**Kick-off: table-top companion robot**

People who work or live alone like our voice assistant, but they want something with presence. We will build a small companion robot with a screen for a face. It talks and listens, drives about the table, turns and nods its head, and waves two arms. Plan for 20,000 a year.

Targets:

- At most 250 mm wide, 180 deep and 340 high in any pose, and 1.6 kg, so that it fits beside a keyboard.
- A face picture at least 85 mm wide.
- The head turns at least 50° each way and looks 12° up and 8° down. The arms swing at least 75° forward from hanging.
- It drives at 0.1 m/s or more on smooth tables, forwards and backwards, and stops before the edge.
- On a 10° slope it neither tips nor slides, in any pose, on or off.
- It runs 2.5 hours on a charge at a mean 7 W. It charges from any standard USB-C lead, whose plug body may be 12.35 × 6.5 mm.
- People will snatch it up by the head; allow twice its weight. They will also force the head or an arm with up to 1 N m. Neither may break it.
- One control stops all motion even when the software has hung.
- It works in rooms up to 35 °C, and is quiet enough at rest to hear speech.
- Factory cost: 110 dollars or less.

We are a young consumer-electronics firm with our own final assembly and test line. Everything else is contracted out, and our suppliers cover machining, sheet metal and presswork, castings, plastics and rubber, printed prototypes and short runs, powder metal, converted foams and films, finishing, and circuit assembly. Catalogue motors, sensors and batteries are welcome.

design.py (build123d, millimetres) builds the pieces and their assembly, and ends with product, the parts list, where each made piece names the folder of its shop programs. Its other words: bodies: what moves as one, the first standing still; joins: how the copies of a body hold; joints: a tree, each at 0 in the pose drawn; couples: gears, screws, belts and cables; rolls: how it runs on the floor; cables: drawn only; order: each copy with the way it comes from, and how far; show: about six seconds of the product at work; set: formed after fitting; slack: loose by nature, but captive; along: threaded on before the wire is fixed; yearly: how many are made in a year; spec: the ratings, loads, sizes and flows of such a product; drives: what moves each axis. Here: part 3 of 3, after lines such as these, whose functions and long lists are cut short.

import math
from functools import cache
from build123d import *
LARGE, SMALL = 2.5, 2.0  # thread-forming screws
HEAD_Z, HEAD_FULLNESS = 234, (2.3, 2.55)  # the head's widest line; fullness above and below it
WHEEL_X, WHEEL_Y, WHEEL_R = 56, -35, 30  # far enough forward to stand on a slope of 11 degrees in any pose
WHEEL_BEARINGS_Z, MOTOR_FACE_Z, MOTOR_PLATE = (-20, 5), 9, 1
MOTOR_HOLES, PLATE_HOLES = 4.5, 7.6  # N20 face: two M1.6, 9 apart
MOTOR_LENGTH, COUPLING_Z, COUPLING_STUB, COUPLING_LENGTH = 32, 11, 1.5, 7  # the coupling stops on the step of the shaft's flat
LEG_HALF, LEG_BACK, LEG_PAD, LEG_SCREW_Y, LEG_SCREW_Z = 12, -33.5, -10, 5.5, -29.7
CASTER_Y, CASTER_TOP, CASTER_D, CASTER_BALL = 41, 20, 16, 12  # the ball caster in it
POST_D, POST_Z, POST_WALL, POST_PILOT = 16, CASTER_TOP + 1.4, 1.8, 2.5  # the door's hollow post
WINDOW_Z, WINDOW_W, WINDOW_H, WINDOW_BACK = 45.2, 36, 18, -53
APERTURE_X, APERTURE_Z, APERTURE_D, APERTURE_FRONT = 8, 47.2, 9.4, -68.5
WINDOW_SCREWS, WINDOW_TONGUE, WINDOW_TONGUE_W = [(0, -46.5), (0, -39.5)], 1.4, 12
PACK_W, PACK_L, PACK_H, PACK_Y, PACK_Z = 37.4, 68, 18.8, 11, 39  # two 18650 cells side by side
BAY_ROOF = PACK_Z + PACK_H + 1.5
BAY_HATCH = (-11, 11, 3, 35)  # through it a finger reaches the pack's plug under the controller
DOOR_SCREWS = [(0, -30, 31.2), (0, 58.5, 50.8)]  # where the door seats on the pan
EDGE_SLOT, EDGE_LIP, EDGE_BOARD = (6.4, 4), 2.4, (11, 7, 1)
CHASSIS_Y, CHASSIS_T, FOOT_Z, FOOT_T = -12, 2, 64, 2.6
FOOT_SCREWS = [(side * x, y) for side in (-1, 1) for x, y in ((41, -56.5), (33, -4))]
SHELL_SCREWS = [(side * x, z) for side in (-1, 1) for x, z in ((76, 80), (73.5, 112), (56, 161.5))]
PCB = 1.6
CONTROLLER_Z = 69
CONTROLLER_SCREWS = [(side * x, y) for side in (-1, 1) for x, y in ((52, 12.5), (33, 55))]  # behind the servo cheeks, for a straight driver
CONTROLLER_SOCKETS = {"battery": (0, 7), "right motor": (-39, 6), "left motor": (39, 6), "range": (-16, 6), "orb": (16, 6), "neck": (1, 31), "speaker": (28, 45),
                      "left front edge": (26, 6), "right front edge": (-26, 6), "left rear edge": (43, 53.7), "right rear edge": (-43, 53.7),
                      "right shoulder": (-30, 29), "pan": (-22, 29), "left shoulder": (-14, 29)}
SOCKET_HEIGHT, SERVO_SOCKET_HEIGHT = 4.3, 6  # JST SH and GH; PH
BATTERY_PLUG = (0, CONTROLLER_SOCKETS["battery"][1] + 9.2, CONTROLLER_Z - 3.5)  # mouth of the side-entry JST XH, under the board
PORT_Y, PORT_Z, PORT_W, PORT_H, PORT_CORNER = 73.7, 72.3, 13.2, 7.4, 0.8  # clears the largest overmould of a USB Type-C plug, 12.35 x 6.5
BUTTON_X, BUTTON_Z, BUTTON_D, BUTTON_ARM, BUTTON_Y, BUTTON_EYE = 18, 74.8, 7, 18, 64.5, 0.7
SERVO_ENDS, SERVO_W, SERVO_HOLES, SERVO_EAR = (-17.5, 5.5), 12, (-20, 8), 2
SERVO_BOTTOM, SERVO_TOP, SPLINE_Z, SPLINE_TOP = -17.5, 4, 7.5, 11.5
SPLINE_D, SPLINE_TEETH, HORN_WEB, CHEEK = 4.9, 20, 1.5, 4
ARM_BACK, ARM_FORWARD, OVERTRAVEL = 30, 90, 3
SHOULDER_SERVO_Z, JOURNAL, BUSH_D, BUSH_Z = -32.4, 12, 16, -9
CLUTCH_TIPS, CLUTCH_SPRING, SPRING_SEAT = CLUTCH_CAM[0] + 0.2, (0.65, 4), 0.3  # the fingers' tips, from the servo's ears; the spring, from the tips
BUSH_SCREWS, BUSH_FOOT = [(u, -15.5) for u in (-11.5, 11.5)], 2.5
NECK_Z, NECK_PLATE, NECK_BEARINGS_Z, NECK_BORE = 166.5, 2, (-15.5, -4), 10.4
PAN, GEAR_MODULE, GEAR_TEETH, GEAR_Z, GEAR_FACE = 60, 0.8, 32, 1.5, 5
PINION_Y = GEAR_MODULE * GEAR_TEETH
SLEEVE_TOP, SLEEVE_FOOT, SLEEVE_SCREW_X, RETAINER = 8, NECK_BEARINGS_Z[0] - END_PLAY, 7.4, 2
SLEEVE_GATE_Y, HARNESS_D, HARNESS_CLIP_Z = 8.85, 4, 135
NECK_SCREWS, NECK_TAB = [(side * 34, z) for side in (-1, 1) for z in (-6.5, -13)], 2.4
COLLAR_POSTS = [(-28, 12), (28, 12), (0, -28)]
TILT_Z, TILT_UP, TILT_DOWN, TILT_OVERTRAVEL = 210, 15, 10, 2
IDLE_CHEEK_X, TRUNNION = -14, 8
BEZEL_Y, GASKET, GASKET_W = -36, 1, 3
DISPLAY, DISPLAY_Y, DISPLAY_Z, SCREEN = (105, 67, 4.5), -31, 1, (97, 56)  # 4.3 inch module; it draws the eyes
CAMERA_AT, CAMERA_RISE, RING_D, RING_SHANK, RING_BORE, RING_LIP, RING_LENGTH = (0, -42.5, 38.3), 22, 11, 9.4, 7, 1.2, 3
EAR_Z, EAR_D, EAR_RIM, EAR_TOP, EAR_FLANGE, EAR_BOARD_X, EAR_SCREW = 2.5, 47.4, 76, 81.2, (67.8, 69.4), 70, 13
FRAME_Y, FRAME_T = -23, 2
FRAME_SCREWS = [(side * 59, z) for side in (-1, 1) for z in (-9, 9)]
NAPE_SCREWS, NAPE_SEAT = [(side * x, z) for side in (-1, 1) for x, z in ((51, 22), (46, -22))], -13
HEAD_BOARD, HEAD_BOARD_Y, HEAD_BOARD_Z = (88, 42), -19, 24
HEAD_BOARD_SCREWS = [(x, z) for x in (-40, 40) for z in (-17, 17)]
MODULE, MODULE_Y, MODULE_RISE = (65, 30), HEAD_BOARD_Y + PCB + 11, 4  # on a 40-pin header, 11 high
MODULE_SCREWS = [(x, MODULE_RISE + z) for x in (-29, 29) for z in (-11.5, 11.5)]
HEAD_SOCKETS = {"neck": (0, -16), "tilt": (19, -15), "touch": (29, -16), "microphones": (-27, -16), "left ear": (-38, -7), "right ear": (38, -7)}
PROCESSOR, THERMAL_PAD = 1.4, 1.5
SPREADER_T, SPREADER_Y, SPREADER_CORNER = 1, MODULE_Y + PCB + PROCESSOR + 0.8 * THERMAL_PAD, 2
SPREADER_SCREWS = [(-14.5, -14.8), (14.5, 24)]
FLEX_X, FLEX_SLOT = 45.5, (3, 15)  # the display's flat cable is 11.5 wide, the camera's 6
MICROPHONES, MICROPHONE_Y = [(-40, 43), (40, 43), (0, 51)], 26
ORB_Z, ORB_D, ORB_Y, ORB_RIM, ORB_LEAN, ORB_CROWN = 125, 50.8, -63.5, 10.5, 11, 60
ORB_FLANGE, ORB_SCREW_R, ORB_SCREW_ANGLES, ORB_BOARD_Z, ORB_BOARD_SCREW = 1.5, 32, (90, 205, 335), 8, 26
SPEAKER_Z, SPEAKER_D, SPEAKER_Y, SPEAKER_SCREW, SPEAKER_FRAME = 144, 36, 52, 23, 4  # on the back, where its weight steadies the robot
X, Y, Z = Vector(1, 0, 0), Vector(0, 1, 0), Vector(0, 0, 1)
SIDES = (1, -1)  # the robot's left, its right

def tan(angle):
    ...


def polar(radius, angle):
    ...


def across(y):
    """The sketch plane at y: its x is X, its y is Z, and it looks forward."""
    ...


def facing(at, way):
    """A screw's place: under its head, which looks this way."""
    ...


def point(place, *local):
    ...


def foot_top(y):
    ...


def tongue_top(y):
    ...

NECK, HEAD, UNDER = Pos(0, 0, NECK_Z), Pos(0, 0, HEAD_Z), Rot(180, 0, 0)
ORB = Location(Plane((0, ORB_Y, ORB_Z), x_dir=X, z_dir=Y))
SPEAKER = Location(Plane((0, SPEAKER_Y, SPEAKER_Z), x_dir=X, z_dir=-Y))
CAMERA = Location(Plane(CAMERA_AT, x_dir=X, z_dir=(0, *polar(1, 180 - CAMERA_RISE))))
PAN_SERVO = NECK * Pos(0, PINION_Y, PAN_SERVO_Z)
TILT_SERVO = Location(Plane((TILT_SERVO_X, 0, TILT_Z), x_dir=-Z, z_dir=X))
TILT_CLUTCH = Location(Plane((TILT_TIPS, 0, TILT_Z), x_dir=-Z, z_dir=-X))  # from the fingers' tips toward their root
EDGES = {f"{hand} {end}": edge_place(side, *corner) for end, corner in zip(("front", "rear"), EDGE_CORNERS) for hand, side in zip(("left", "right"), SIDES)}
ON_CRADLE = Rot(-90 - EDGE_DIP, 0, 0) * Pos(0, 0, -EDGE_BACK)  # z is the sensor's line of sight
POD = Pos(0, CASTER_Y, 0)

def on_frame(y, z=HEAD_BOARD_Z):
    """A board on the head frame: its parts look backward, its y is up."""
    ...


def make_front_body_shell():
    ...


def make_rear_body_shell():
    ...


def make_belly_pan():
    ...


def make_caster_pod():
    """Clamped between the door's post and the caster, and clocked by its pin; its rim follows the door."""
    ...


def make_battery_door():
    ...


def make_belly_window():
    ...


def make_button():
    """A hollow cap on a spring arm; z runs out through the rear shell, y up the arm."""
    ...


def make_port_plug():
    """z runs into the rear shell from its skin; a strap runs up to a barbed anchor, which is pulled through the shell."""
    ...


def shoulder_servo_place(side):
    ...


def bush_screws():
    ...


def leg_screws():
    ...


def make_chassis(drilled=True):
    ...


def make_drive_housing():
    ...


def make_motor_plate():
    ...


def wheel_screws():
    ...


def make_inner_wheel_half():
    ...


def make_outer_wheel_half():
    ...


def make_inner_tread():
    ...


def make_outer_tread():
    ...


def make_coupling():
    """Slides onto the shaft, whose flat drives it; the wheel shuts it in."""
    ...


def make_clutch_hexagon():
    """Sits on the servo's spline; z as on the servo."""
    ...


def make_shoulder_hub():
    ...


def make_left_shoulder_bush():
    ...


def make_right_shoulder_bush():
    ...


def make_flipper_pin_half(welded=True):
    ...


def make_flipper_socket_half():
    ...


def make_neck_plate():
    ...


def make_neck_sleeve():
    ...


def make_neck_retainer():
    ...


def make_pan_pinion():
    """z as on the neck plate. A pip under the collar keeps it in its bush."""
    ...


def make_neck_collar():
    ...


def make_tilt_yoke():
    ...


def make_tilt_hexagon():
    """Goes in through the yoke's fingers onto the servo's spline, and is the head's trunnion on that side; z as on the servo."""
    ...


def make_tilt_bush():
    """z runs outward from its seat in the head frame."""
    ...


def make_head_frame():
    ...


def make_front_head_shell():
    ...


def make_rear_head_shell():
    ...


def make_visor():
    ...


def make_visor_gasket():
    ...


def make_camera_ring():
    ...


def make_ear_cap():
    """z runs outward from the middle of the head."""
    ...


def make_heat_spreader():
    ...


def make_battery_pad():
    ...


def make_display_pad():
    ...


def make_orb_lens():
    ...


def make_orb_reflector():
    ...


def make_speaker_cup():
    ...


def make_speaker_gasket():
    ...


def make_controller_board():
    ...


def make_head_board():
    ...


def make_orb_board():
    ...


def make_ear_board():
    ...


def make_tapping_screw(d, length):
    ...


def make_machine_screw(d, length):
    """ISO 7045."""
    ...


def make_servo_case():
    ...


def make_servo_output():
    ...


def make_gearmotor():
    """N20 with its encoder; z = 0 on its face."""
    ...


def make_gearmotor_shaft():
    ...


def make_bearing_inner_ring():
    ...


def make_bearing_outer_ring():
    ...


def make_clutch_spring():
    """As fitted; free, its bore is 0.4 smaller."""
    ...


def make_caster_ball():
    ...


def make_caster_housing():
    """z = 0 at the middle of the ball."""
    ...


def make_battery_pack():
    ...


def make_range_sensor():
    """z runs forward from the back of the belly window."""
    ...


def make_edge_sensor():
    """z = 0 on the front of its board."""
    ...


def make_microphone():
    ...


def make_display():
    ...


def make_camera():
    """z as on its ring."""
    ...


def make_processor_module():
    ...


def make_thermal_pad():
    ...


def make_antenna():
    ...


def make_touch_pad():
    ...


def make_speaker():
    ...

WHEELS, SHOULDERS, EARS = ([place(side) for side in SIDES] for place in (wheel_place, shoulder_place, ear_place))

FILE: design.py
SERVOS = [*(shoulder_servo_place(side) for side in SIDES), PAN_SERVO, TILT_SERVO]
BEARINGS = [*(place * Pos(0, 0, z) for place in WHEELS for z in WHEEL_BEARINGS_Z), *(NECK * Pos(0, 0, z) for z in NECK_BEARINGS_Z)]
BALL = POD * Pos(0, 0, CASTER_BALL / 2)
RANGE_SENSOR = Location(Plane((0, WINDOW_BACK, APERTURE_Z), x_dir=X, z_dir=-Y))
ORB_BOARD = ORB * Pos(0, 0, ORB_BOARD_Z + PCB) * Rot(180, 0, 0)
EAR_BOARDS = [place * Pos(0, 0, EAR_BOARD_X - PCB) for place in EARS]
HORN_TOP = Pos(0, 0, SPLINE_TOP + HORN_WEB)
SPRINGS = [*(place * Pos(0, 0, CLUTCH_TIPS + SPRING_SEAT) for place in SERVOS[:3]), *(TILT_CLUTCH * Pos(0, 0, SPRING_SEAT + k * (CLUTCH_SPRING[1] + 0.1)) for k in (0, 1))]
TRUNNION_PLACE = facing((IDLE_CHEEK_X + 0.5, 0, TILT_Z), -X)

if __name__ == "__main__":
    small, large, long_screw = make_tapping_screw(SMALL, 6), make_tapping_screw(LARGE, 8), make_tapping_screw(LARGE, 16)
    horn_screw, motor_screw = make_machine_screw(2, 5), make_machine_screw(1.6, 3)

    def at(places, piece):
        return [place * piece for place in places]

    assembly = Compound(children=[
        make_belly_pan(),  # Belly pan-1
        make_front_body_shell(),  # Front body shell-1
        make_rear_body_shell(),  # Rear body shell-1
        make_chassis(),  # Chassis-1
        make_battery_door(),  # Battery door-1
        Pos(0, PACK_Y, PACK_Z + PACK_H / 2) * make_battery_pack(),  # Battery pack-1
        *at([Pos(0, PACK_Y + side * 29, BAY_ROOF - 2) for side in SIDES], make_battery_pad()),  # Battery pad
        make_belly_window(),  # Belly window-1
        RANGE_SENSOR * make_range_sensor(),  # Range sensor-1
        *at([place * ON_CRADLE for place in EDGES.values()], make_edge_sensor()),  # Edge sensor
        POD * make_caster_pod(),  # Caster pod-1
        BALL * make_caster_housing(),  # Caster housing-1
        BALL * make_caster_ball(),  # Caster ball-1
        Pos(0, 0, CONTROLLER_Z) * make_controller_board(),  # Controller board-1
        Location(Plane((BUTTON_X, BUTTON_Y, BUTTON_Z), x_dir=-X, z_dir=Y)) * make_button(),  # Button-1
        Location(Plane((0, PORT_Y, PORT_Z), x_dir=X, z_dir=-Y)) * make_port_plug(),  # Port plug-1
        *at(WHEELS, make_drive_housing()),  # Drive housing
        *at([place * Pos(0, 0, MOTOR_FACE_Z) for place in WHEELS], make_gearmotor()),  # Gearmotor
        *at([place * Pos(0, 0, MOTOR_FACE_Z) for place in WHEELS], make_gearmotor_shaft()),  # Gearmotor shaft
        *at([place * Pos(0, 0, MOTOR_FACE_Z) for place in WHEELS], make_motor_plate()),  # Motor plate
        *at([place * Pos(0, 0, COUPLING_Z) for place in WHEELS], make_coupling()),  # Coupling
        *at(WHEELS, make_inner_wheel_half()),  # Inner wheel half
        *at(WHEELS, make_outer_wheel_half()),  # Outer wheel half
        *at(WHEELS, make_inner_tread()),  # Inner tread
        *at(WHEELS, make_outer_tread()),  # Outer tread
        *at(BEARINGS, make_bearing_inner_ring()),  # Bearing inner ring
        *at(BEARINGS, make_bearing_outer_ring()),  # Bearing outer ring
        *at(SERVOS, make_servo_case()),  # Servo case
        *at(SERVOS, make_servo_output()),  # Servo output
        *at(SERVOS[:3], make_clutch_hexagon()),  # Clutch hexagon
        TILT_SERVO * make_tilt_hexagon(),  # Tilt hexagon-1
        *at(SPRINGS, make_clutch_spring()),  # Clutch spring
        *at(SHOULDERS, make_shoulder_hub()),  # Shoulder hub
        SHOULDERS[0] * make_left_shoulder_bush(),  # Left shoulder bush-1
        SHOULDERS[1] * make_right_shoulder_bush(),  # Right shoulder bush-1
        *at(SHOULDERS, make_flipper_pin_half()),  # Flipper pin half
        *at(SHOULDERS, make_flipper_socket_half()),  # Flipper socket half
        NECK * make_neck_plate(),  # Neck plate-1
        NECK * make_neck_sleeve(),  # Neck sleeve-1
        NECK * Pos(0, 0, SLEEVE_FOOT) * make_neck_retainer(),  # Neck retainer-1
        NECK * Pos(0, PINION_Y, 0) * make_pan_pinion(),  # Pan pinion-1
        NECK * make_neck_collar(),  # Neck collar-1
        NECK * make_tilt_yoke(),  # Tilt yoke-1
        TRUNNION_PLACE * make_tilt_bush(),  # Tilt bush-1
        HEAD * make_head_frame(),  # Head frame-1
        HEAD * make_front_head_shell(),  # Front head shell-1
        HEAD * make_rear_head_shell(),  # Rear head shell-1
        HEAD * make_visor(),  # Visor-1
        HEAD * Location(across(BEZEL_Y)) * make_visor_gasket(),  # Visor gasket-1
        HEAD * CAMERA * make_camera_ring(),  # Camera ring-1
        HEAD * CAMERA * make_camera(),  # Camera-1
        on_frame(DISPLAY_Y, DISPLAY_Z) * make_display(),  # Display-1
        on_frame(DISPLAY_Y + DISPLAY[2], 12) * make_display_pad(),  # Display pad-1
        on_frame(HEAD_BOARD_Y) * make_head_board(),  # Head board-1
        on_frame(MODULE_Y) * make_processor_module(),  # Processor module-1
        on_frame(MODULE_Y + PCB + PROCESSOR, HEAD_BOARD_Z + MODULE_RISE) * make_thermal_pad(),  # Thermal pad-1
        on_frame(SPREADER_Y) * make_heat_spreader(),  # Heat spreader-1
        Pos(33, 0, 0) * on_frame(FRAME_Y, -9) * make_antenna(),  # Antenna-1
        HEAD * make_touch_pad(),  # Touch pad-1
        *at([HEAD * facing((x, MICROPHONE_Y, z), -Y) for x, z in MICROPHONES], make_microphone()),  # Microphone
        *at(EARS, make_ear_cap()),  # Ear cap
        *at(EAR_BOARDS, make_ear_board()),  # Ear board
        ORB * make_orb_lens(),  # Orb lens-1
        ORB * make_orb_reflector(),  # Orb reflector-1
        ORB_BOARD * make_orb_board(),  # Orb board-1
        SPEAKER * make_speaker_gasket(),  # Speaker gasket-1
        SPEAKER * make_speaker(),  # Speaker-1
        SPEAKER * make_speaker_cup(),  # Speaker cup-1
        *at([facing((x, CHASSIS_Y + 1.6, z), Y) for x, z in SHELL_SCREWS], long_screw),  # Shell screw
        *at([Pos(x, y, foot_top(y) + 0.01) for x, y in FOOT_SCREWS], large),  # Chassis screw
        *at([Pos(x, y, foot_top(y) + 0.01) for x, y in leg_screws()], large),  # Leg screw
        *at([Pos(x, y, CONTROLLER_Z + PCB) for x, y in CONTROLLER_SCREWS], large),  # Controller screw
        *at([facing((x, y, z - 2), -Z) for x, y, z in DOOR_SCREWS], large),  # Door screw
        POD * Pos(0, 0, POST_Z + POST_WALL) * large,  # Caster screw-1

        *at([facing((x, CHASSIS_Y + BUSH_FOOT + 0.01, z), Y) for x, _, z in bush_screws()], large),  # Bush screw
        *at([NECK * facing((x, CHASSIS_Y + NECK_TAB + 0.05, z), Y) for x, z in NECK_SCREWS], large),  # Neck screw
        *at([NECK * facing((x, y, -NECK_PLATE), -Z) for x, y in COLLAR_POSTS], large),  # Collar screw
        TRUNNION_PLACE * Pos(0, 0, 2.2) * large,  # Tilt bush screw-1
        *at([HEAD * facing((x, FRAME_Y, z), Y) for x, z in FRAME_SCREWS], large),  # Frame screw
        *at([HEAD * facing((x, NAPE_SEAT + 2, z), Y) for x, z in NAPE_SCREWS], large),  # Head screw
        *at([Pos(x, y, tongue_top(y) + 0.01) for x, y in WINDOW_SCREWS], small),  # Window screw
        RANGE_SENSOR * Pos(0, -3, -1.6) * UNDER * small,  # Range sensor screw-1
        facing((BUTTON_X, BUTTON_Y - BUTTON_EYE, BUTTON_Z + BUTTON_ARM), -Y) * small,  # Button screw-1
        *at([place * Pos(side * PLATE_HOLES, 0, MOTOR_FACE_Z + MOTOR_PLATE) for place in WHEELS for side in SIDES], small),  # Plate screw
        *at([place * Pos(x, y, z - 1.6) * UNDER for place in WHEELS for x, y, z in wheel_screws()], small),  # Wheel screw
        *at([place * (Pos(x, 0, -SERVO_EAR) * UNDER if place is PAN_SERVO else Pos(x, 0, 0)) for place in SERVOS for x in SERVO_HOLES], small),  # Servo screw
        *at([NECK * Pos(side * SLEEVE_SCREW_X, 0, SLEEVE_FOOT - RETAINER) * UNDER for side in SIDES], small),  # Retainer screw
        *at([NECK * Pos(side * SLEEVE_SCREW_X, 0, SLEEVE_TOP + 2) for side in SIDES], small),  # Yoke screw
        *at([on_frame(HEAD_BOARD_Y + PCB) * Pos(x, z) for x, z in HEAD_BOARD_SCREWS], small),  # Head board screw
        *at([on_frame(MODULE_Y + PCB) * Pos(x, z) for x, z in MODULE_SCREWS], small),  # Module screw
        *at([on_frame(SPREADER_Y + SPREADER_T) * Pos(x, z) for x, z in SPREADER_SCREWS], small),  # Spreader screw
        *at([place * Pos(side * EAR_SCREW, 0) * UNDER for place in EAR_BOARDS for side in SIDES], small),  # Ear screw
        *at([ORB * Pos(*polar(ORB_SCREW_R, a), ORB_FLANGE + 1.8) for a in ORB_SCREW_ANGLES], small),  # Orb screw
        *at([ORB_BOARD * Pos(side * ORB_BOARD_SCREW, 0) * UNDER for side in SIDES], small),  # Orb board screw
        *at([SPEAKER * Pos(side * SPEAKER_SCREW, 0, SPEAKER_FRAME + 1.8) for side in SIDES], small),  # Speaker screw
        *at([place * HORN_TOP for place in SERVOS], horn_screw),  # Horn screw
        *at([place * Pos(0, side * MOTOR_HOLES, MOTOR_FACE_Z + MOTOR_PLATE) for place in WHEELS for side in SIDES], motor_screw),  # Motor screw
    ])


# ================================================================ product
def named(piece, *numbers):
    return [f"{piece}-{n}" for n in numbers]


def nth(piece, each, k):
    """The k-th set of so many copies, from 1."""
    return named(piece, *range(each * (k - 1) + 1, each * k + 1))


def put(copies, way=None, travel=20):
    step = {"put": [copies] if isinstance(copies, str) else copies}
    return step if way is None else {**step, "from": list(way), "travel": travel}


def outward(place):
    return Plane(place).z_dir


def bearing(n):
    return [f"Bearing inner ring-{n}", f"Bearing outer ring-{n}"]


def servo(n):
    return [f"Servo case-{n}", f"Servo output-{n}"]


def wheel_steps(n, name):
    out = outward(WHEELS[n - 1])
    return [{"group": f"{name} motor", "steps": [put([f"Gearmotor-{n}", f"Gearmotor shaft-{n}"]), put(f"Motor plate-{n}", out), put(nth("Motor screw", 2, n), out)]},
            {"group": f"{name} rim", "steps": [put(f"Inner wheel half-{n}"), put(f"Inner tread-{n}", -out, 30), put(bearing(2 * n - 1), -out), put(bearing(2 * n), out)]},
            {"group": f"{name} cap", "steps": [put(f"Outer wheel half-{n}"), put(f"Outer tread-{n}", out, 35)]},
            {"group": f"{name} drive", "steps": [put(f"Drive housing-{n}"), put(f"@{name} rim", out, 40), put(f"@{name} motor", out, 40), put(nth("Plate screw", 2, n), out),
                                                 put(f"Coupling-{n}", out), put(f"@{name} cap", out, 30), put(nth("Wheel screw", 3, n), -out, 45)]},
            put(f"@{name} drive", -Z, 60), put(nth("Leg screw", 2, n), Z)]


def arm_steps(n, name):
    out, half = outward(SHOULDERS[n - 1]), Plane(SHOULDERS[n - 1]).y_dir
    return [put(servo(n), Y, 30), put(nth("Servo screw", 2, n), out), put(f"Clutch hexagon-{n}", out), put(f"Horn screw-{n}", out),
            {"group": f"{name} flipper", "steps": [put(f"Shoulder hub-{n}"), put(f"Clutch spring-{n}", -out), put(f"{name.title()} shoulder bush-1", out, 30),
                                                   put(f"Flipper pin half-{n}", half, 25), put(f"Flipper socket half-{n}", -half, 25)]},
            put(f"@{name} flipper", out, 30), put(nth("Bush screw", 2, n), Y)]


def ear_steps(n, name):
    inward = -outward(EARS[n - 1])
    return [{"group": f"{name} ear", "steps": [put(f"Ear cap-{n}"), put(f"Ear board-{n}", inward), put(nth("Ear screw", 2, n), inward)]}]


def made(material, finish, *names):
    return {name: {"folder": name.lower().replace(" ", "_"), "material": material, "finish": finish} for name in names}


def bought(what, *names, **more):
    return {name: {"bought": what, **more} for name in names}


def tapped(d, pitch, start, end):
    return {"male": False, "d": d, "pitch": pitch, "from": start, "to": end}


WHITE, BLUE, BLACK, NATURAL = "#ece6e3 plastic", "#0868d8 plastic", "black plastic", "#f2f0e6 plastic"
SERVO = "micro servo 23 x 12 x 29, 6 V, metal gears 250:1, potentiometer, stall 0.45 N m at 0.9 A"
GEARMOTOR = "gear motor N20, 6 V, 380:1, 57 rpm free, 0.1 N m at 41 rpm and 0.24 A, stall 0.35 N m at 0.67 A, with Hall encoder and suppressor"
BEARING, CASTER = "ball bearing 6704-ZZ 20 x 27 x 4", "ball caster, 12 mm steel ball in an acetal housing"
PAIR = ((1, "left"), (2, "right"))


def lead(body, d, finish, *corners):
    """A cable along straight runs, with a bend of 3.6 d at each corner."""
    corners = [Vector(corner) for corner in corners]
    ways = [(after - before).normalized() for before, after in zip(corners, corners[1:])]
    stations = [(corners[0], ways[0])]
    for corner, before, after in zip(corners[1:], ways, ways[1:]):
        short = 3.6 * d * tan(before.get_angle(after) / 2)
        stations += [(corner - before * short, before), (corner + after * short, after)]
    return cable(d, finish, *((body, at, way) for at, way in [*stations, (corners[-1], ways[-1])]))


def cores(body, d, finishes, aside, *corners):
    """Wires side by side; they start spread along aside, and bend together."""
    corners, wires = [Vector(corner) for corner in corners], []
    ways = [(after - before).normalized() for before, after in zip(corners, corners[1:])]
    for k, finish in enumerate(finishes):
        shift, own = aside * d * (k - (len(finishes) - 1) / 2), []
        for corner, before, after in zip(corners, [ways[0], *ways], [*ways, ways[-1]]):
            shift -= before * shift.dot(before + after) / before.dot(before + after)
            own.append(corner + shift)
        wires.append(lead(body, d, finish, *own))
    return wires


def cable(d, finish, *stations):
    return {"d": d, "finish": finish, "through": [[body, [round(v, 2) for v in at], [round(v, 3) for v in way]] for body, at, way in stations]}


def to_controller(socket, z, height=SOCKET_HEIGHT):
    """The last two corners of a lead: over its socket, and in it."""
    x, y = CONTROLLER_SOCKETS[socket]
    return (x, y, z), (x, y, CONTROLLER_Z + PCB + height)


def to_head_board(socket, y, height=SOCKET_HEIGHT):
    end = point(on_frame(HEAD_BOARD_Y + PCB), *HEAD_SOCKETS[socket], height)
    return (end[0], y, end[2]), end


def from_servo(n, length):
    return [point(SERVOS[n - 1], SERVO_ENDS[0] - along, 0, SERVO_BOTTOM + 3) for along in (0, length)]


def to_module(side):
    """A flat cable's straight run into a socket at the end of the processor module."""
    return [point(on_frame(MODULE_Y), -side * x, MODULE_RISE, PCB + 0.6) for x in (FLEX_X, 32)]


def from_edge(name, length):
    return [point(EDGES[name] * ON_CRADLE, 0, 0, -EDGE_BOARD[2] - 2 - along) for along in (0, length)]


def nape_loop(x, socket):
    """Slack in the back of the head: the lead is plugged in while the rear shell stands 60 off."""
    return [(x, 14, HEAD_Z + 30), (x, 40, HEAD_Z + 22), (x, 40, HEAD_Z - 16), (x, 16, HEAD_Z - 16), *to_head_board(socket, 16)]


RED, GREY, ORANGE, DARK, FLEX = "red rubber", "grey rubber", "orange rubber", "black rubber", "#c8862a plastic"
TWIN, SIGNAL, SERVO_WIRES = (RED, DARK), (RED, GREY, DARK), (ORANGE, RED, DARK)
CHANNEL_Z, FLEX_Y = LEG_BACK + 2.2, MODULE_Y + PCB + 0.6
NECK_PLUGS = to_controller("neck", 88), to_head_board("neck", 10)

# Rails, from the controller board but for the last:
#   VBAT   7.4 V (6.6 to 8.4: the robot parks below that) from the pack, 5 A fuse; charged and balanced from USB-C, 5 V 1.5 A, by a BQ25887, on an I2C bus of its own
#   6 V    LMR33640, 4 A: the four servos, 0.9 A each at stall, through a 10 milliohm shunt that an INA180 reads
#   5 V    TPS54302, 3 A: processor module and display 0.7 A, amplifier 1 A peak, orb 0.67 A, ears 0.08 A
#   3.3 V  MCP1703A, 0.25 A, always on: microcontroller and stop latch; AP2112K, 0.6 A: encoders and body sensors; a second AP2112K in the head: microphones and touch pad
# Drivers, inputs and leads:
#   wheel motors     DRV8848 on VBAT, pulsed to 6 V and chopped at 0.5 A, which is 0.25 N m; two cores, and four for the encoder, up the leg to a GH socket
#   shoulders, pan   6 V and a timer output each; three-core lead to a PH socket
#   tilt             6 V and a timer output through the neck harness; three-core lead to a PH socket on the head board
#   edge sensors     a pulse input each, three cores; range sensor: I2C, four cores; gyroscope LSM6DS3, on the controller, with an interrupt line
#   orb              level shifter, three cores; speaker: MAX98357A, two cores; ears: AO3400A, two cores each
#   head             twelve-core harness (5 V, 6 V, tilt, serial line, I2S); display and camera on flat cables; touch pad AT42QT1010;
#                    three PDM microphones on one plug, and through a PCMD3180 into the module's I2S input
#   rear button      on the controller; it clears a latch, which drops DRIVE_ON and so cuts the 6 V rail and the wheel bridge, whatever the firmware does
# The microcontroller drops DRIVE_ON too, on its watchdog or when the servos draw over 0.7 A for half a second after a move.
# It ramps the wheels at 0.5 m/s2, a quarter of what would lift the caster, and in reverse holds each to 0.05 N m by its duty and encoder, so that a wall can't tip it.
# At an edge, or at 4 degrees of pitch, it brakes the wheels by shorting them through the bridge. No holding brakes, no fan.
# Downhill it keeps to 0.13 m/s, so that a dead stop can't tip it over the skid.
CABLES = sum([
    # the pack's lead is 90 long; its slack, folded under the controller, is left out
    cores("body", 1.6, (RED, DARK, DARK, GREY, ORANGE, RED), X, (0, BAY_HATCH[3] - 4, PACK_Z + PACK_H), (0, BAY_HATCH[3] - 4, BATTERY_PLUG[2]), BATTERY_PLUG),
    *(cores("body", 0.8, (RED, DARK, RED, DARK, GREY, ORANGE), Y, *(point(WHEELS[n - 1], 0, y, z) for y, z in ((4.5, MOTOR_FACE_Z - MOTOR_LENGTH + 1), (4.5, CHANNEL_Z), (46, CHANNEL_Z))),
            (SIDES[n - 1] * 39, WHEEL_Y + 3, 88), *to_controller(f"{name} motor", 88)) for n, name in PAIR),
    *(cores("body", 0.8, SIGNAL, Plane(EDGES[f"{name} front"]).x_dir, *from_edge(f"{name} front", 6), (side * 5.3, -32.3, 84), (side * 5.3, -4, 84), *to_controller(f"{name} front edge", 84))
      for (_, name), side in zip(PAIR, SIDES)),
    *(cores("body", 0.8, SIGNAL, Plane(EDGES[f"{name} rear"]).x_dir, *from_edge(f"{name} rear", 6), (side * 42, 30, 58), (side * 62, 30, 60), (side * 62, 30, 88), *to_controller(f"{name} rear edge", 88))
      for (_, name), side in zip(PAIR, SIDES)),
    cores("body", 0.8, (RED, GREY, ORANGE, DARK), Z, point(RANGE_SENSOR, -9.8, -3, -4.5), (-9.8, -42, APERTURE_Z - 3), (-9.8, -42, 76), (-5, -26, 92), (-5, -4, 92),
          *to_controller("range", 92)),
    cores("body", 1.1, SIGNAL, X, point(ORB_BOARD, 0, 0, -SOCKET_HEIGHT), (0, -30, ORB_Z), (5, -22, 100), (5, -4, 100), *to_controller("orb", 96)),
    cores("body", 1.1, SERVO_WIRES, Y, *from_servo(1, 12), (30, 41, 96), (-4, 41, 90), *to_controller("left shoulder", 88, SERVO_SOCKET_HEIGHT)),
    cores("body", 1.1, SERVO_WIRES, Y, *from_servo(2, 12), *to_controller("right shoulder", 92, SERVO_SOCKET_HEIGHT)),
    cores("body", 1.1, SERVO_WIRES, Y, *from_servo(3, 9), *to_controller("pan", 100, SERVO_SOCKET_HEIGHT)),
    # a loop lets the speaker be plugged in while the rear shell stands 90 off
    cores("body", 1.1, TWIN, X, *(point(SPEAKER, 0, -y, SPEAKER_FRAME + 1.2) for y in (12.5, 38)), (8, 56, 98), (40, 50, 98), (40, 44, 134), (24, 40, 134), *to_controller("speaker", 112)),
    [cable(HARNESS_D, DARK, *(("body", at, Z) for at in (*NECK_PLUGS[0][::-1], (0, 0.2, HARNESS_CLIP_Z - 3), (0, 0.2, HARNESS_CLIP_Z + 3))),
           ("neck", (0, 0, 182), Z), ("head", (0, 28, 224), Z), *(("head", at, -Y) for at in NECK_PLUGS[1]))],
    cores("head", 1.1, SERVO_WIRES, Y, *from_servo(4, 7), *to_head_board("tilt", 0, SERVO_SOCKET_HEIGHT)),
    *(cores("head", 0.8, TWIN, Y, *(point(EAR_BOARDS[n - 1], 0, 0, -z) for z in (SOCKET_HEIGHT, 16)), *to_head_board(f"{name} ear", -7)) for n, name in PAIR),
    *(cores("head", 0.8, (RED, GREY, ORANGE, DARK), X, (x, MICROPHONE_Y - 1.2, HEAD_Z + z), (x, 14, HEAD_Z + z), *nape_loop(loop, "microphones"))
      for (x, z), loop in zip(MICROPHONES, (-20, 34, 12))),
    cores("head", 0.8, (GREY, DARK), X, (-15, 7, HEAD_Z + 61.3), (-15, 7, HEAD_Z + 50), *nape_loop(-30, "touch")),
    [lead("head", 0.3, FLEX, (-FLEX_X, DISPLAY_Y + DISPLAY[2], to_module(-1)[0][2]), *to_module(-1)),
     # the camera's tail is cut to its way: over the head board, and round to its socket in one plane
     lead("head", 0.3, FLEX, *(point(HEAD * CAMERA, 0, 3.5, -RING_LENGTH - z) for z in (3, 7)),
          *((x, y, HEAD_Z + z) for x, y, z in ((0, -27, 49), (0, FLEX_Y, 49), (35, FLEX_Y, 49), (FLEX_X, FLEX_Y, 40))), *to_module(1)),
     lead("head", 1.1, DARK, (40, FRAME_Y + 0.3, HEAD_Z - 9), (40, -8, HEAD_Z - 9), *(point(on_frame(MODULE_Y), -27.3, MODULE_RISE - y, PCB / 2) for y in (28, MODULE[1] / 2)))],
], [])

product = {
    "name": "Companion robot with screen face",
    "yearly": 20000,
    "pieces": {
        **made("ABS", WHITE, "Belly pan", "Front body shell", "Rear body shell", "Battery door", "Button", "Flipper socket half",
               "Front head shell", "Rear head shell", "Orb reflector"),
        **made("ABS", BLUE, "Inner wheel half", "Outer wheel half"),
        **made("ABS", BLACK, "Neck collar", "Speaker cup", "Caster pod"),
        **made("TPE", BLUE, "Inner tread", "Outer tread"),
        **made("PC-ABS", "dark grey plastic", "Chassis", "Neck plate", "Head frame"),
        **made("PA6-GF30", BLACK, "Drive housing", "Tilt yoke"),
        **made("acetal (POM)", NATURAL, "Clutch hexagon", "Tilt hexagon", "Shoulder hub", "Left shoulder bush", "Right shoulder bush", "Neck sleeve",
               "Neck retainer", "Pan pinion", "Tilt bush"),
        **made("PC", "#050507 plastic", "Visor", "Belly window"),  # smoked; infrared-clear
        **made("PC", "#1478f0 plastic", "Ear cap"),  # translucent
        **made("PC", "#3a3cf0 plastic", "Orb lens"),  # diffusing
        **made("silicone", WHITE, "Port plug"),
        **made("foam", BLACK, "Visor gasket", "Display pad", "Battery pad", "Speaker gasket"),
        **made("galvanised steel DX51D", "zinc steel", "Motor plate"),
        **made("sintered steel", "steel", "Coupling"),
        "Flipper pin half": {"folder": "flipper_pin_half", "material": "ABS", "finish": WHITE, "set": True},  # drawn as welded
        **made("aluminium 5052-H32", "aluminium", "Heat spreader"),
        **made("aluminium 6061-T6", "aluminium", "Camera ring"),
        **made("FR4", "green", "Controller board", "Head board", "Orb board", "Ear board"),
        **bought(SERVO, "Servo case", finish=BLACK, grams=18),
        **bought(SERVO, "Servo output", finish="brass", grams=1, threads=[tapped(2, 0.4, [0, 0, SPLINE_TOP], [0, 0, SPLINE_TOP - 5])]),
        **bought(GEARMOTOR, "Gearmotor", finish="steel", grams=17, threads=[tapped(1.6, 0.35, [0, side * MOTOR_HOLES, 0], [0, side * MOTOR_HOLES, -3]) for side in SIDES]),
        **bought(GEARMOTOR, "Gearmotor shaft", finish="steel", grams=1),
        **bought(BEARING, "Bearing inner ring", finish="steel", grams=2.3),
        **bought(BEARING, "Bearing outer ring", finish="steel", grams=3.6),
        **bought(CASTER, "Caster housing", finish=BLACK, material="acetal (POM)", grams=3),
        **bought(CASTER, "Caster ball", finish="steel", grams=7),
        **bought("servo saver C-spring clip 11.8 x 4 x 0.65", "Clutch spring", finish="blackened steel", material="spring steel", flexible=True),
        **bought("lithium-ion battery pack, two 18650 cells in series, 7.4 V 2.6 Ah, with protection circuit and thermistor", "Battery pack", finish="#2a62b8 plastic", grams=105),
        **bought("infrared time-of-flight range sensor, two lenses, I2C, 3.3 V", "Range sensor", finish="#2b2b2e plastic", grams=5),
        **bought("infrared time-of-flight edge sensor, 10 to 500 mm, 18 degree beam, pulse output, 3.3 V", "Edge sensor", finish=BLACK, grams=1),
        **bought("4.3 inch IPS display module 800 x 480, MIPI DSI, 1 W", "Display", finish=BLACK, grams=58),
        **bought("camera module 5 MP, MIPI CSI, 8.5 x 8.5", "Camera", finish="#101828 plastic", grams=1),
        **bought("quad-core processor module 65 x 30 with Wi-Fi, 5 V 2.5 W", "Processor module", finish="green plastic", grams=14),
        **bought("thermal pad 14 x 14 x 1.5", "Thermal pad", finish="grey rubber", material="silicone"),
        **bought("self-adhesive flexible Wi-Fi antenna", "Antenna", finish=BLACK, grams=0.5),
        **bought("self-adhesive flexible touch electrode", "Touch pad", finish="copper", grams=0.5),
        **bought("MEMS microphone in a rubber boot, PDM, 3.3 V", "Microphone", finish="black rubber", grams=0.5),
        **bought("speaker 36 mm, 4 ohm 3 W", "Speaker", finish=BLACK, grams=24),
        **bought("TAPPING 2.5x16", "Shell screw"),
        **bought("TAPPING 2.5x8", "Chassis screw", "Leg screw", "Controller screw", "Door screw", "Caster screw", "Bush screw", "Neck screw", "Collar screw",
                 "Tilt bush screw", "Frame screw", "Head screw"),
        **bought("TAPPING 2x6", "Window screw", "Range sensor screw", "Button screw", "Plate screw", "Wheel screw", "Servo screw", "Retainer screw", "Yoke screw",
                 "Head board screw", "Module screw", "Spreader screw", "Ear screw", "Orb screw", "Orb board screw", "Speaker screw"),
        **bought("ISO7045 M2x5", "Horn screw"),  # with a nylon locking patch
        **bought("ISO7045 M1.6x3", "Motor screw"),  # with a nylon locking patch
    },
    "bodies": {
        "body": ["Belly pan-1", "Chassis-1"],
        **{f"{name} wheel": [*(f"{piece}-{n}" for piece in ("Inner wheel half", "Outer wheel half", "Inner tread", "Outer tread", "Coupling", "Gearmotor shaft")),
                             *nth("Bearing outer ring", 2, n), *nth("Wheel screw", 3, n)] for n, name in PAIR},
        **{f"{name} flipper": [f"{piece}-{n}" for piece in ("Flipper pin half", "Flipper socket half", "Shoulder hub", "Clutch spring", "Clutch hexagon", "Servo output", "Horn screw")]
           for n, name in PAIR},
        "caster": ["Caster ball-1"],
        "pinion": ["Pan pinion-1", "Clutch hexagon-3", "Clutch spring-3", "Servo output-3", "Horn screw-3"],
        "neck": ["Neck sleeve-1", "Neck retainer-1", "Tilt yoke-1", "Tilt hexagon-1", *named("Clutch spring", 4, 5), "Servo output-4", "Horn screw-4",
                 *nth("Bearing inner ring", 2, 3), *nth("Retainer screw", 2, 1), *nth("Yoke screw", 2, 1)],
        "head": [*(f"{piece}-1" for piece in ("Head frame", "Front head shell", "Rear head shell", "Visor", "Visor gasket", "Camera ring", "Camera", "Display", "Display pad",
                                              "Head board", "Processor module", "Thermal pad", "Heat spreader", "Antenna", "Touch pad", "Tilt bush", "Tilt bush screw")),
                 "Servo case-4", *nth("Servo screw", 2, 4), *nth("Microphone", 3, 1), *(copy for piece in ("Ear cap", "Ear board", "Spreader screw") for copy in nth(piece, 2, 1)),
                 *(copy for piece in ("Frame screw", "Head screw", "Head board screw", "Module screw", "Ear screw") for copy in nth(piece, 4, 1))],
    },
    "joins": [
        *([f"{side} tread-{n}", f"{side} wheel half-{n}", "overmould"] for side in ("Inner", "Outer") for n in (1, 2)),
        *([ring, f"Inner wheel half-{n}", "press"] for n in (1, 2) for ring in nth("Bearing outer ring", 2, n)),
        *([ring, "Neck plate-1", "press"] for ring in nth("Bearing outer ring", 2, 3)),
        *([f"Flipper pin half-{n}", f"Flipper socket half-{n}", "weld"] for n in (1, 2)),  # ultrasonic
        *([f"Clutch spring-{n}", fingers, "clamp"] for n, fingers in enumerate(("Shoulder hub-1", "Shoulder hub-2", "Pan pinion-1", "Tilt yoke-1", "Tilt yoke-1"), 1)),
        *([f"Edge sensor-{n}", "Belly pan-1", "glue"] for n in (1, 2, 3, 4)),
        *([f"Microphone-{n}", "Rear head shell-1", "glue"] for n in (1, 2, 3)),
        ["Visor gasket-1", "Front head shell-1", "glue"], ["Visor-1", "Visor gasket-1", "glue"], ["Camera ring-1", "Visor-1", "glue"], ["Camera-1", "Camera ring-1", "glue"],
        ["Display pad-1", "Display-1", "glue"], *([f"Battery pad-{n}", "Belly pan-1", "glue"] for n in (1, 2)),
        ["Antenna-1", "Head frame-1", "glue"], ["Touch pad-1", "Rear head shell-1", "glue"],
        ["Thermal pad-1", "Processor module-1", "glue"], ["Speaker gasket-1", "Rear body shell-1", "glue"], ["Port plug-1", "Rear body shell-1", "snap"],
    ],
    "joints": [
        *({"name": f"{name} wheel", "type": "hinge", "on": "body", "moves": f"{name} wheel", "at": point(WHEELS[n - 1], 0, 0, 0), "axis": [1, 0, 0]} for n, name in PAIR),
        *({"name": f"{name} shoulder", "type": "hinge", "on": "body", "moves": f"{name} flipper", "at": point(SHOULDERS[n - 1], 0, 0, BUSH_Z / 2),
           "axis": list(outward(SHOULDERS[n - 1]) * -SIDES[n - 1]), "range": [-ARM_BACK, ARM_FORWARD]} for n, name in PAIR),
        {"name": "caster", "type": "ball", "on": "body", "moves": "caster", "at": point(BALL, 0, 0, 0), "axis": [0, 0, 1], "slack": True},
        {"name": "head pan", "type": "hinge", "on": "body", "moves": "neck", "at": [0, 0, NECK_Z], "axis": [0, 0, 1], "range": [-PAN, PAN]},
        {"name": "pan pinion", "type": "hinge", "on": "body", "moves": "pinion", "at": [0, PINION_Y, NECK_Z], "axis": [0, 0, 1]},
        {"name": "head tilt", "type": "hinge", "on": "neck", "moves": "head", "at": [0, 0, TILT_Z], "axis": [-1, 0, 0], "range": [-TILT_DOWN, TILT_UP]},
    ],
    "couples": [{"follows": "pan pinion", "drive": "head pan", "ratio": -1, "between": ["Pan pinion-1", "Neck sleeve-1"]}],  # the servo turns the pinion, and that the neck
    "drives": [
        *({"joint": f"{name} wheel", "by": [f"Gearmotor-{n}", f"Gearmotor shaft-{n}"], "rated": 0.1, "peak": 0.25, "speed": 246} for n, name in PAIR),  # the chopper sets the peak
        *({"joint": f"{name} shoulder", "by": servo(n), "rated": 0.1, "peak": 0.25, "speed": 120} for n, name in PAIR),  # under the clutch's 0.3
        {"joint": "head pan", "by": servo(3), "rated": 0.15, "peak": 0.3, "speed": 90},  # the clutch sets the peak
        {"joint": "head tilt", "by": servo(4), "rated": 0.15, "peak": 0.45, "speed": 60},
    ],
    "rolls": {"along": [0, -1, 0], "wheels": [[f"{name} wheel", f"Outer tread-{n}"] for n, name in PAIR]},
    "cables": CABLES,
    "order": [
        put("Belly pan-1"),
        {"group": "window", "steps": [put("Belly window-1"), put("Range sensor-1", Y, 35), put("Range sensor screw-1", Y)]},
        put(nth("Edge sensor", 4, 1), Z), put("@window", -Y, 45), put(nth("Window screw", 2, 1), Z),
        put(nth("Battery pad", 2, 1), -Z, 40), put("Chassis-1", Z), put(nth("Chassis screw", 4, 1), Z),
        *(step for n, name in PAIR for step in wheel_steps(n, name)),
        {"put": ["Controller board-1"], "path": [[0, 0, 10], [0, 30, 0]]}, put(nth("Controller screw", 4, 1), Z),
        *(step for n, name in PAIR for step in arm_steps(n, name)),
        {"group": "pan servo", "steps": [put(servo(3)), put("Clutch hexagon-3", Z), put("Horn screw-3", Z)]},
        {"group": "neck", "steps": [
            put("Neck plate-1"), put(bearing(5), -Z), put(bearing(6), Z), put("Neck sleeve-1", Z), put("Neck retainer-1", -Z), put(nth("Retainer screw", 2, 1), -Z),
            put("Pan pinion-1", Z, 25), put("Neck collar-1", Z), put(nth("Collar screw", 3, 1), -Z),
            {"put": ["Clutch spring-3"], "path": [[0, 0, -4.5], [-3, 0, 0], [0, 0, -15]]}, {"put": ["@pan servo"], "path": [[0, 0, -5.5], [0, 30, 0]]}, put(nth("Servo screw", 2, 3), -Z),
            put("Tilt yoke-1", Z), put(nth("Yoke screw", 2, 1), Z, 45), put("Clutch spring-5", X), put("Clutch spring-4", X)]},
        put("@neck", Z, 45), put(nth("Neck screw", 4, 1), Y),
        {"group": "head core", "steps": [
            put("Head frame-1"), put(servo(4), Y, 30), put(nth("Servo screw", 2, 4), X), put("Antenna-1", Y), put("Head board-1", Y, 25), put(nth("Head board screw", 4, 1), Y),
            put("Processor module-1", Y), put(nth("Module screw", 4, 1), Y)]},
        {"put": ["@head core"], "path": [[-4.2, 0, 0], [0, 0, 30]]}, put("Tilt hexagon-1", X, 25), put("Horn screw-4", X, 25), put("Tilt bush-1", -X), put("Tilt bush screw-1", -X, 25),
        *(step for n, name in PAIR for step in ear_steps(n, name)),
        {"group": "visor", "steps": [put("Visor-1"), put("Camera ring-1", outward(CAMERA)), put("Camera-1", -outward(CAMERA))]},
        {"group": "face", "steps": [put("Front head shell-1"), put("Visor gasket-1", -Y), put("@visor", -Y), put("Display-1", Y, 40), put("Display pad-1", Y, 40),
                                    put("@left ear", Y, 30), put("@right ear", Y, 30)]},
        put("@face", -Y, 60), put(nth("Frame screw", 4, 1), Y),
        # display, camera and ears are plugged in from behind
        put("Thermal pad-1", Y), put("Heat spreader-1", Y), put(nth("Spreader screw", 2, 1), Y),
        {"group": "nape", "steps": [put("Rear head shell-1"), put(nth("Microphone", 3, 1), -Y, 35), {"put": ["Touch pad-1"], "path": [[0, 0, -3], [0, -30, 0]]}]},
        put("@nape", Y, 60), put(nth("Head screw", 4, 1), Y, 70),
        {"group": "chest", "steps": [put("Front body shell-1"), put("Orb lens-1", Y, 30), put("Orb reflector-1", Y), put(nth("Orb screw", 3, 1), Y),
                                     put("Orb board-1", Y), put(nth("Orb board screw", 2, 1), Y)]},
        put("@chest", -Y, 90),
        {"group": "back", "steps": [put("Rear body shell-1"), put("Speaker gasket-1", -Y), put("Speaker-1", -Y), put("Speaker cup-1", -Y), put(nth("Speaker screw", 2, 1), -Y),
                                    put("Button-1", -Y), put("Button screw-1", -Y)]},
        put("@back", Y, 90), put(nth("Shell screw", 6, 1), Y, 80), put("Port plug-1", Y),
        {"group": "door", "steps": [put("Battery door-1"), put("Caster pod-1", -Z, 25), put(["Caster housing-1", "Caster ball-1"], -Z), put("Caster screw-1", Z, 25)]},
        put("Battery pack-1", -Z, 40), put("@door", -Z, 25), put(nth("Door screw", 2, 1), -Z, 45),
    ],
    "show": [
        {"light": True, "move": {"roll": 150}, "seconds": 1.4},
        {"move": {"head pan": 40, "head tilt": 15, "left shoulder": 90}, "seconds": 1},
        {"move": {"left shoulder": 45}, "seconds": 0.4},
        {"move": {"left shoulder": 90}, "seconds": 0.4},
        {"move": {"head pan": -40, "head tilt": 5, "left shoulder": -20, "right shoulder": 90}, "seconds": 1.2},
        {"move": {"head pan": 0, "head tilt": -10, "left shoulder": 60, "right shoulder": 60}, "seconds": 0.8},
        {"move": {"head tilt": 0, "left shoulder": 0, "right shoulder": 0, "roll": 60}, "seconds": 1},
    ],
    "spec": {"size": [224, 157, 300], "grams": 1400, "volts": 7.4, "watts": 7, "run_hours": 2.5},
}
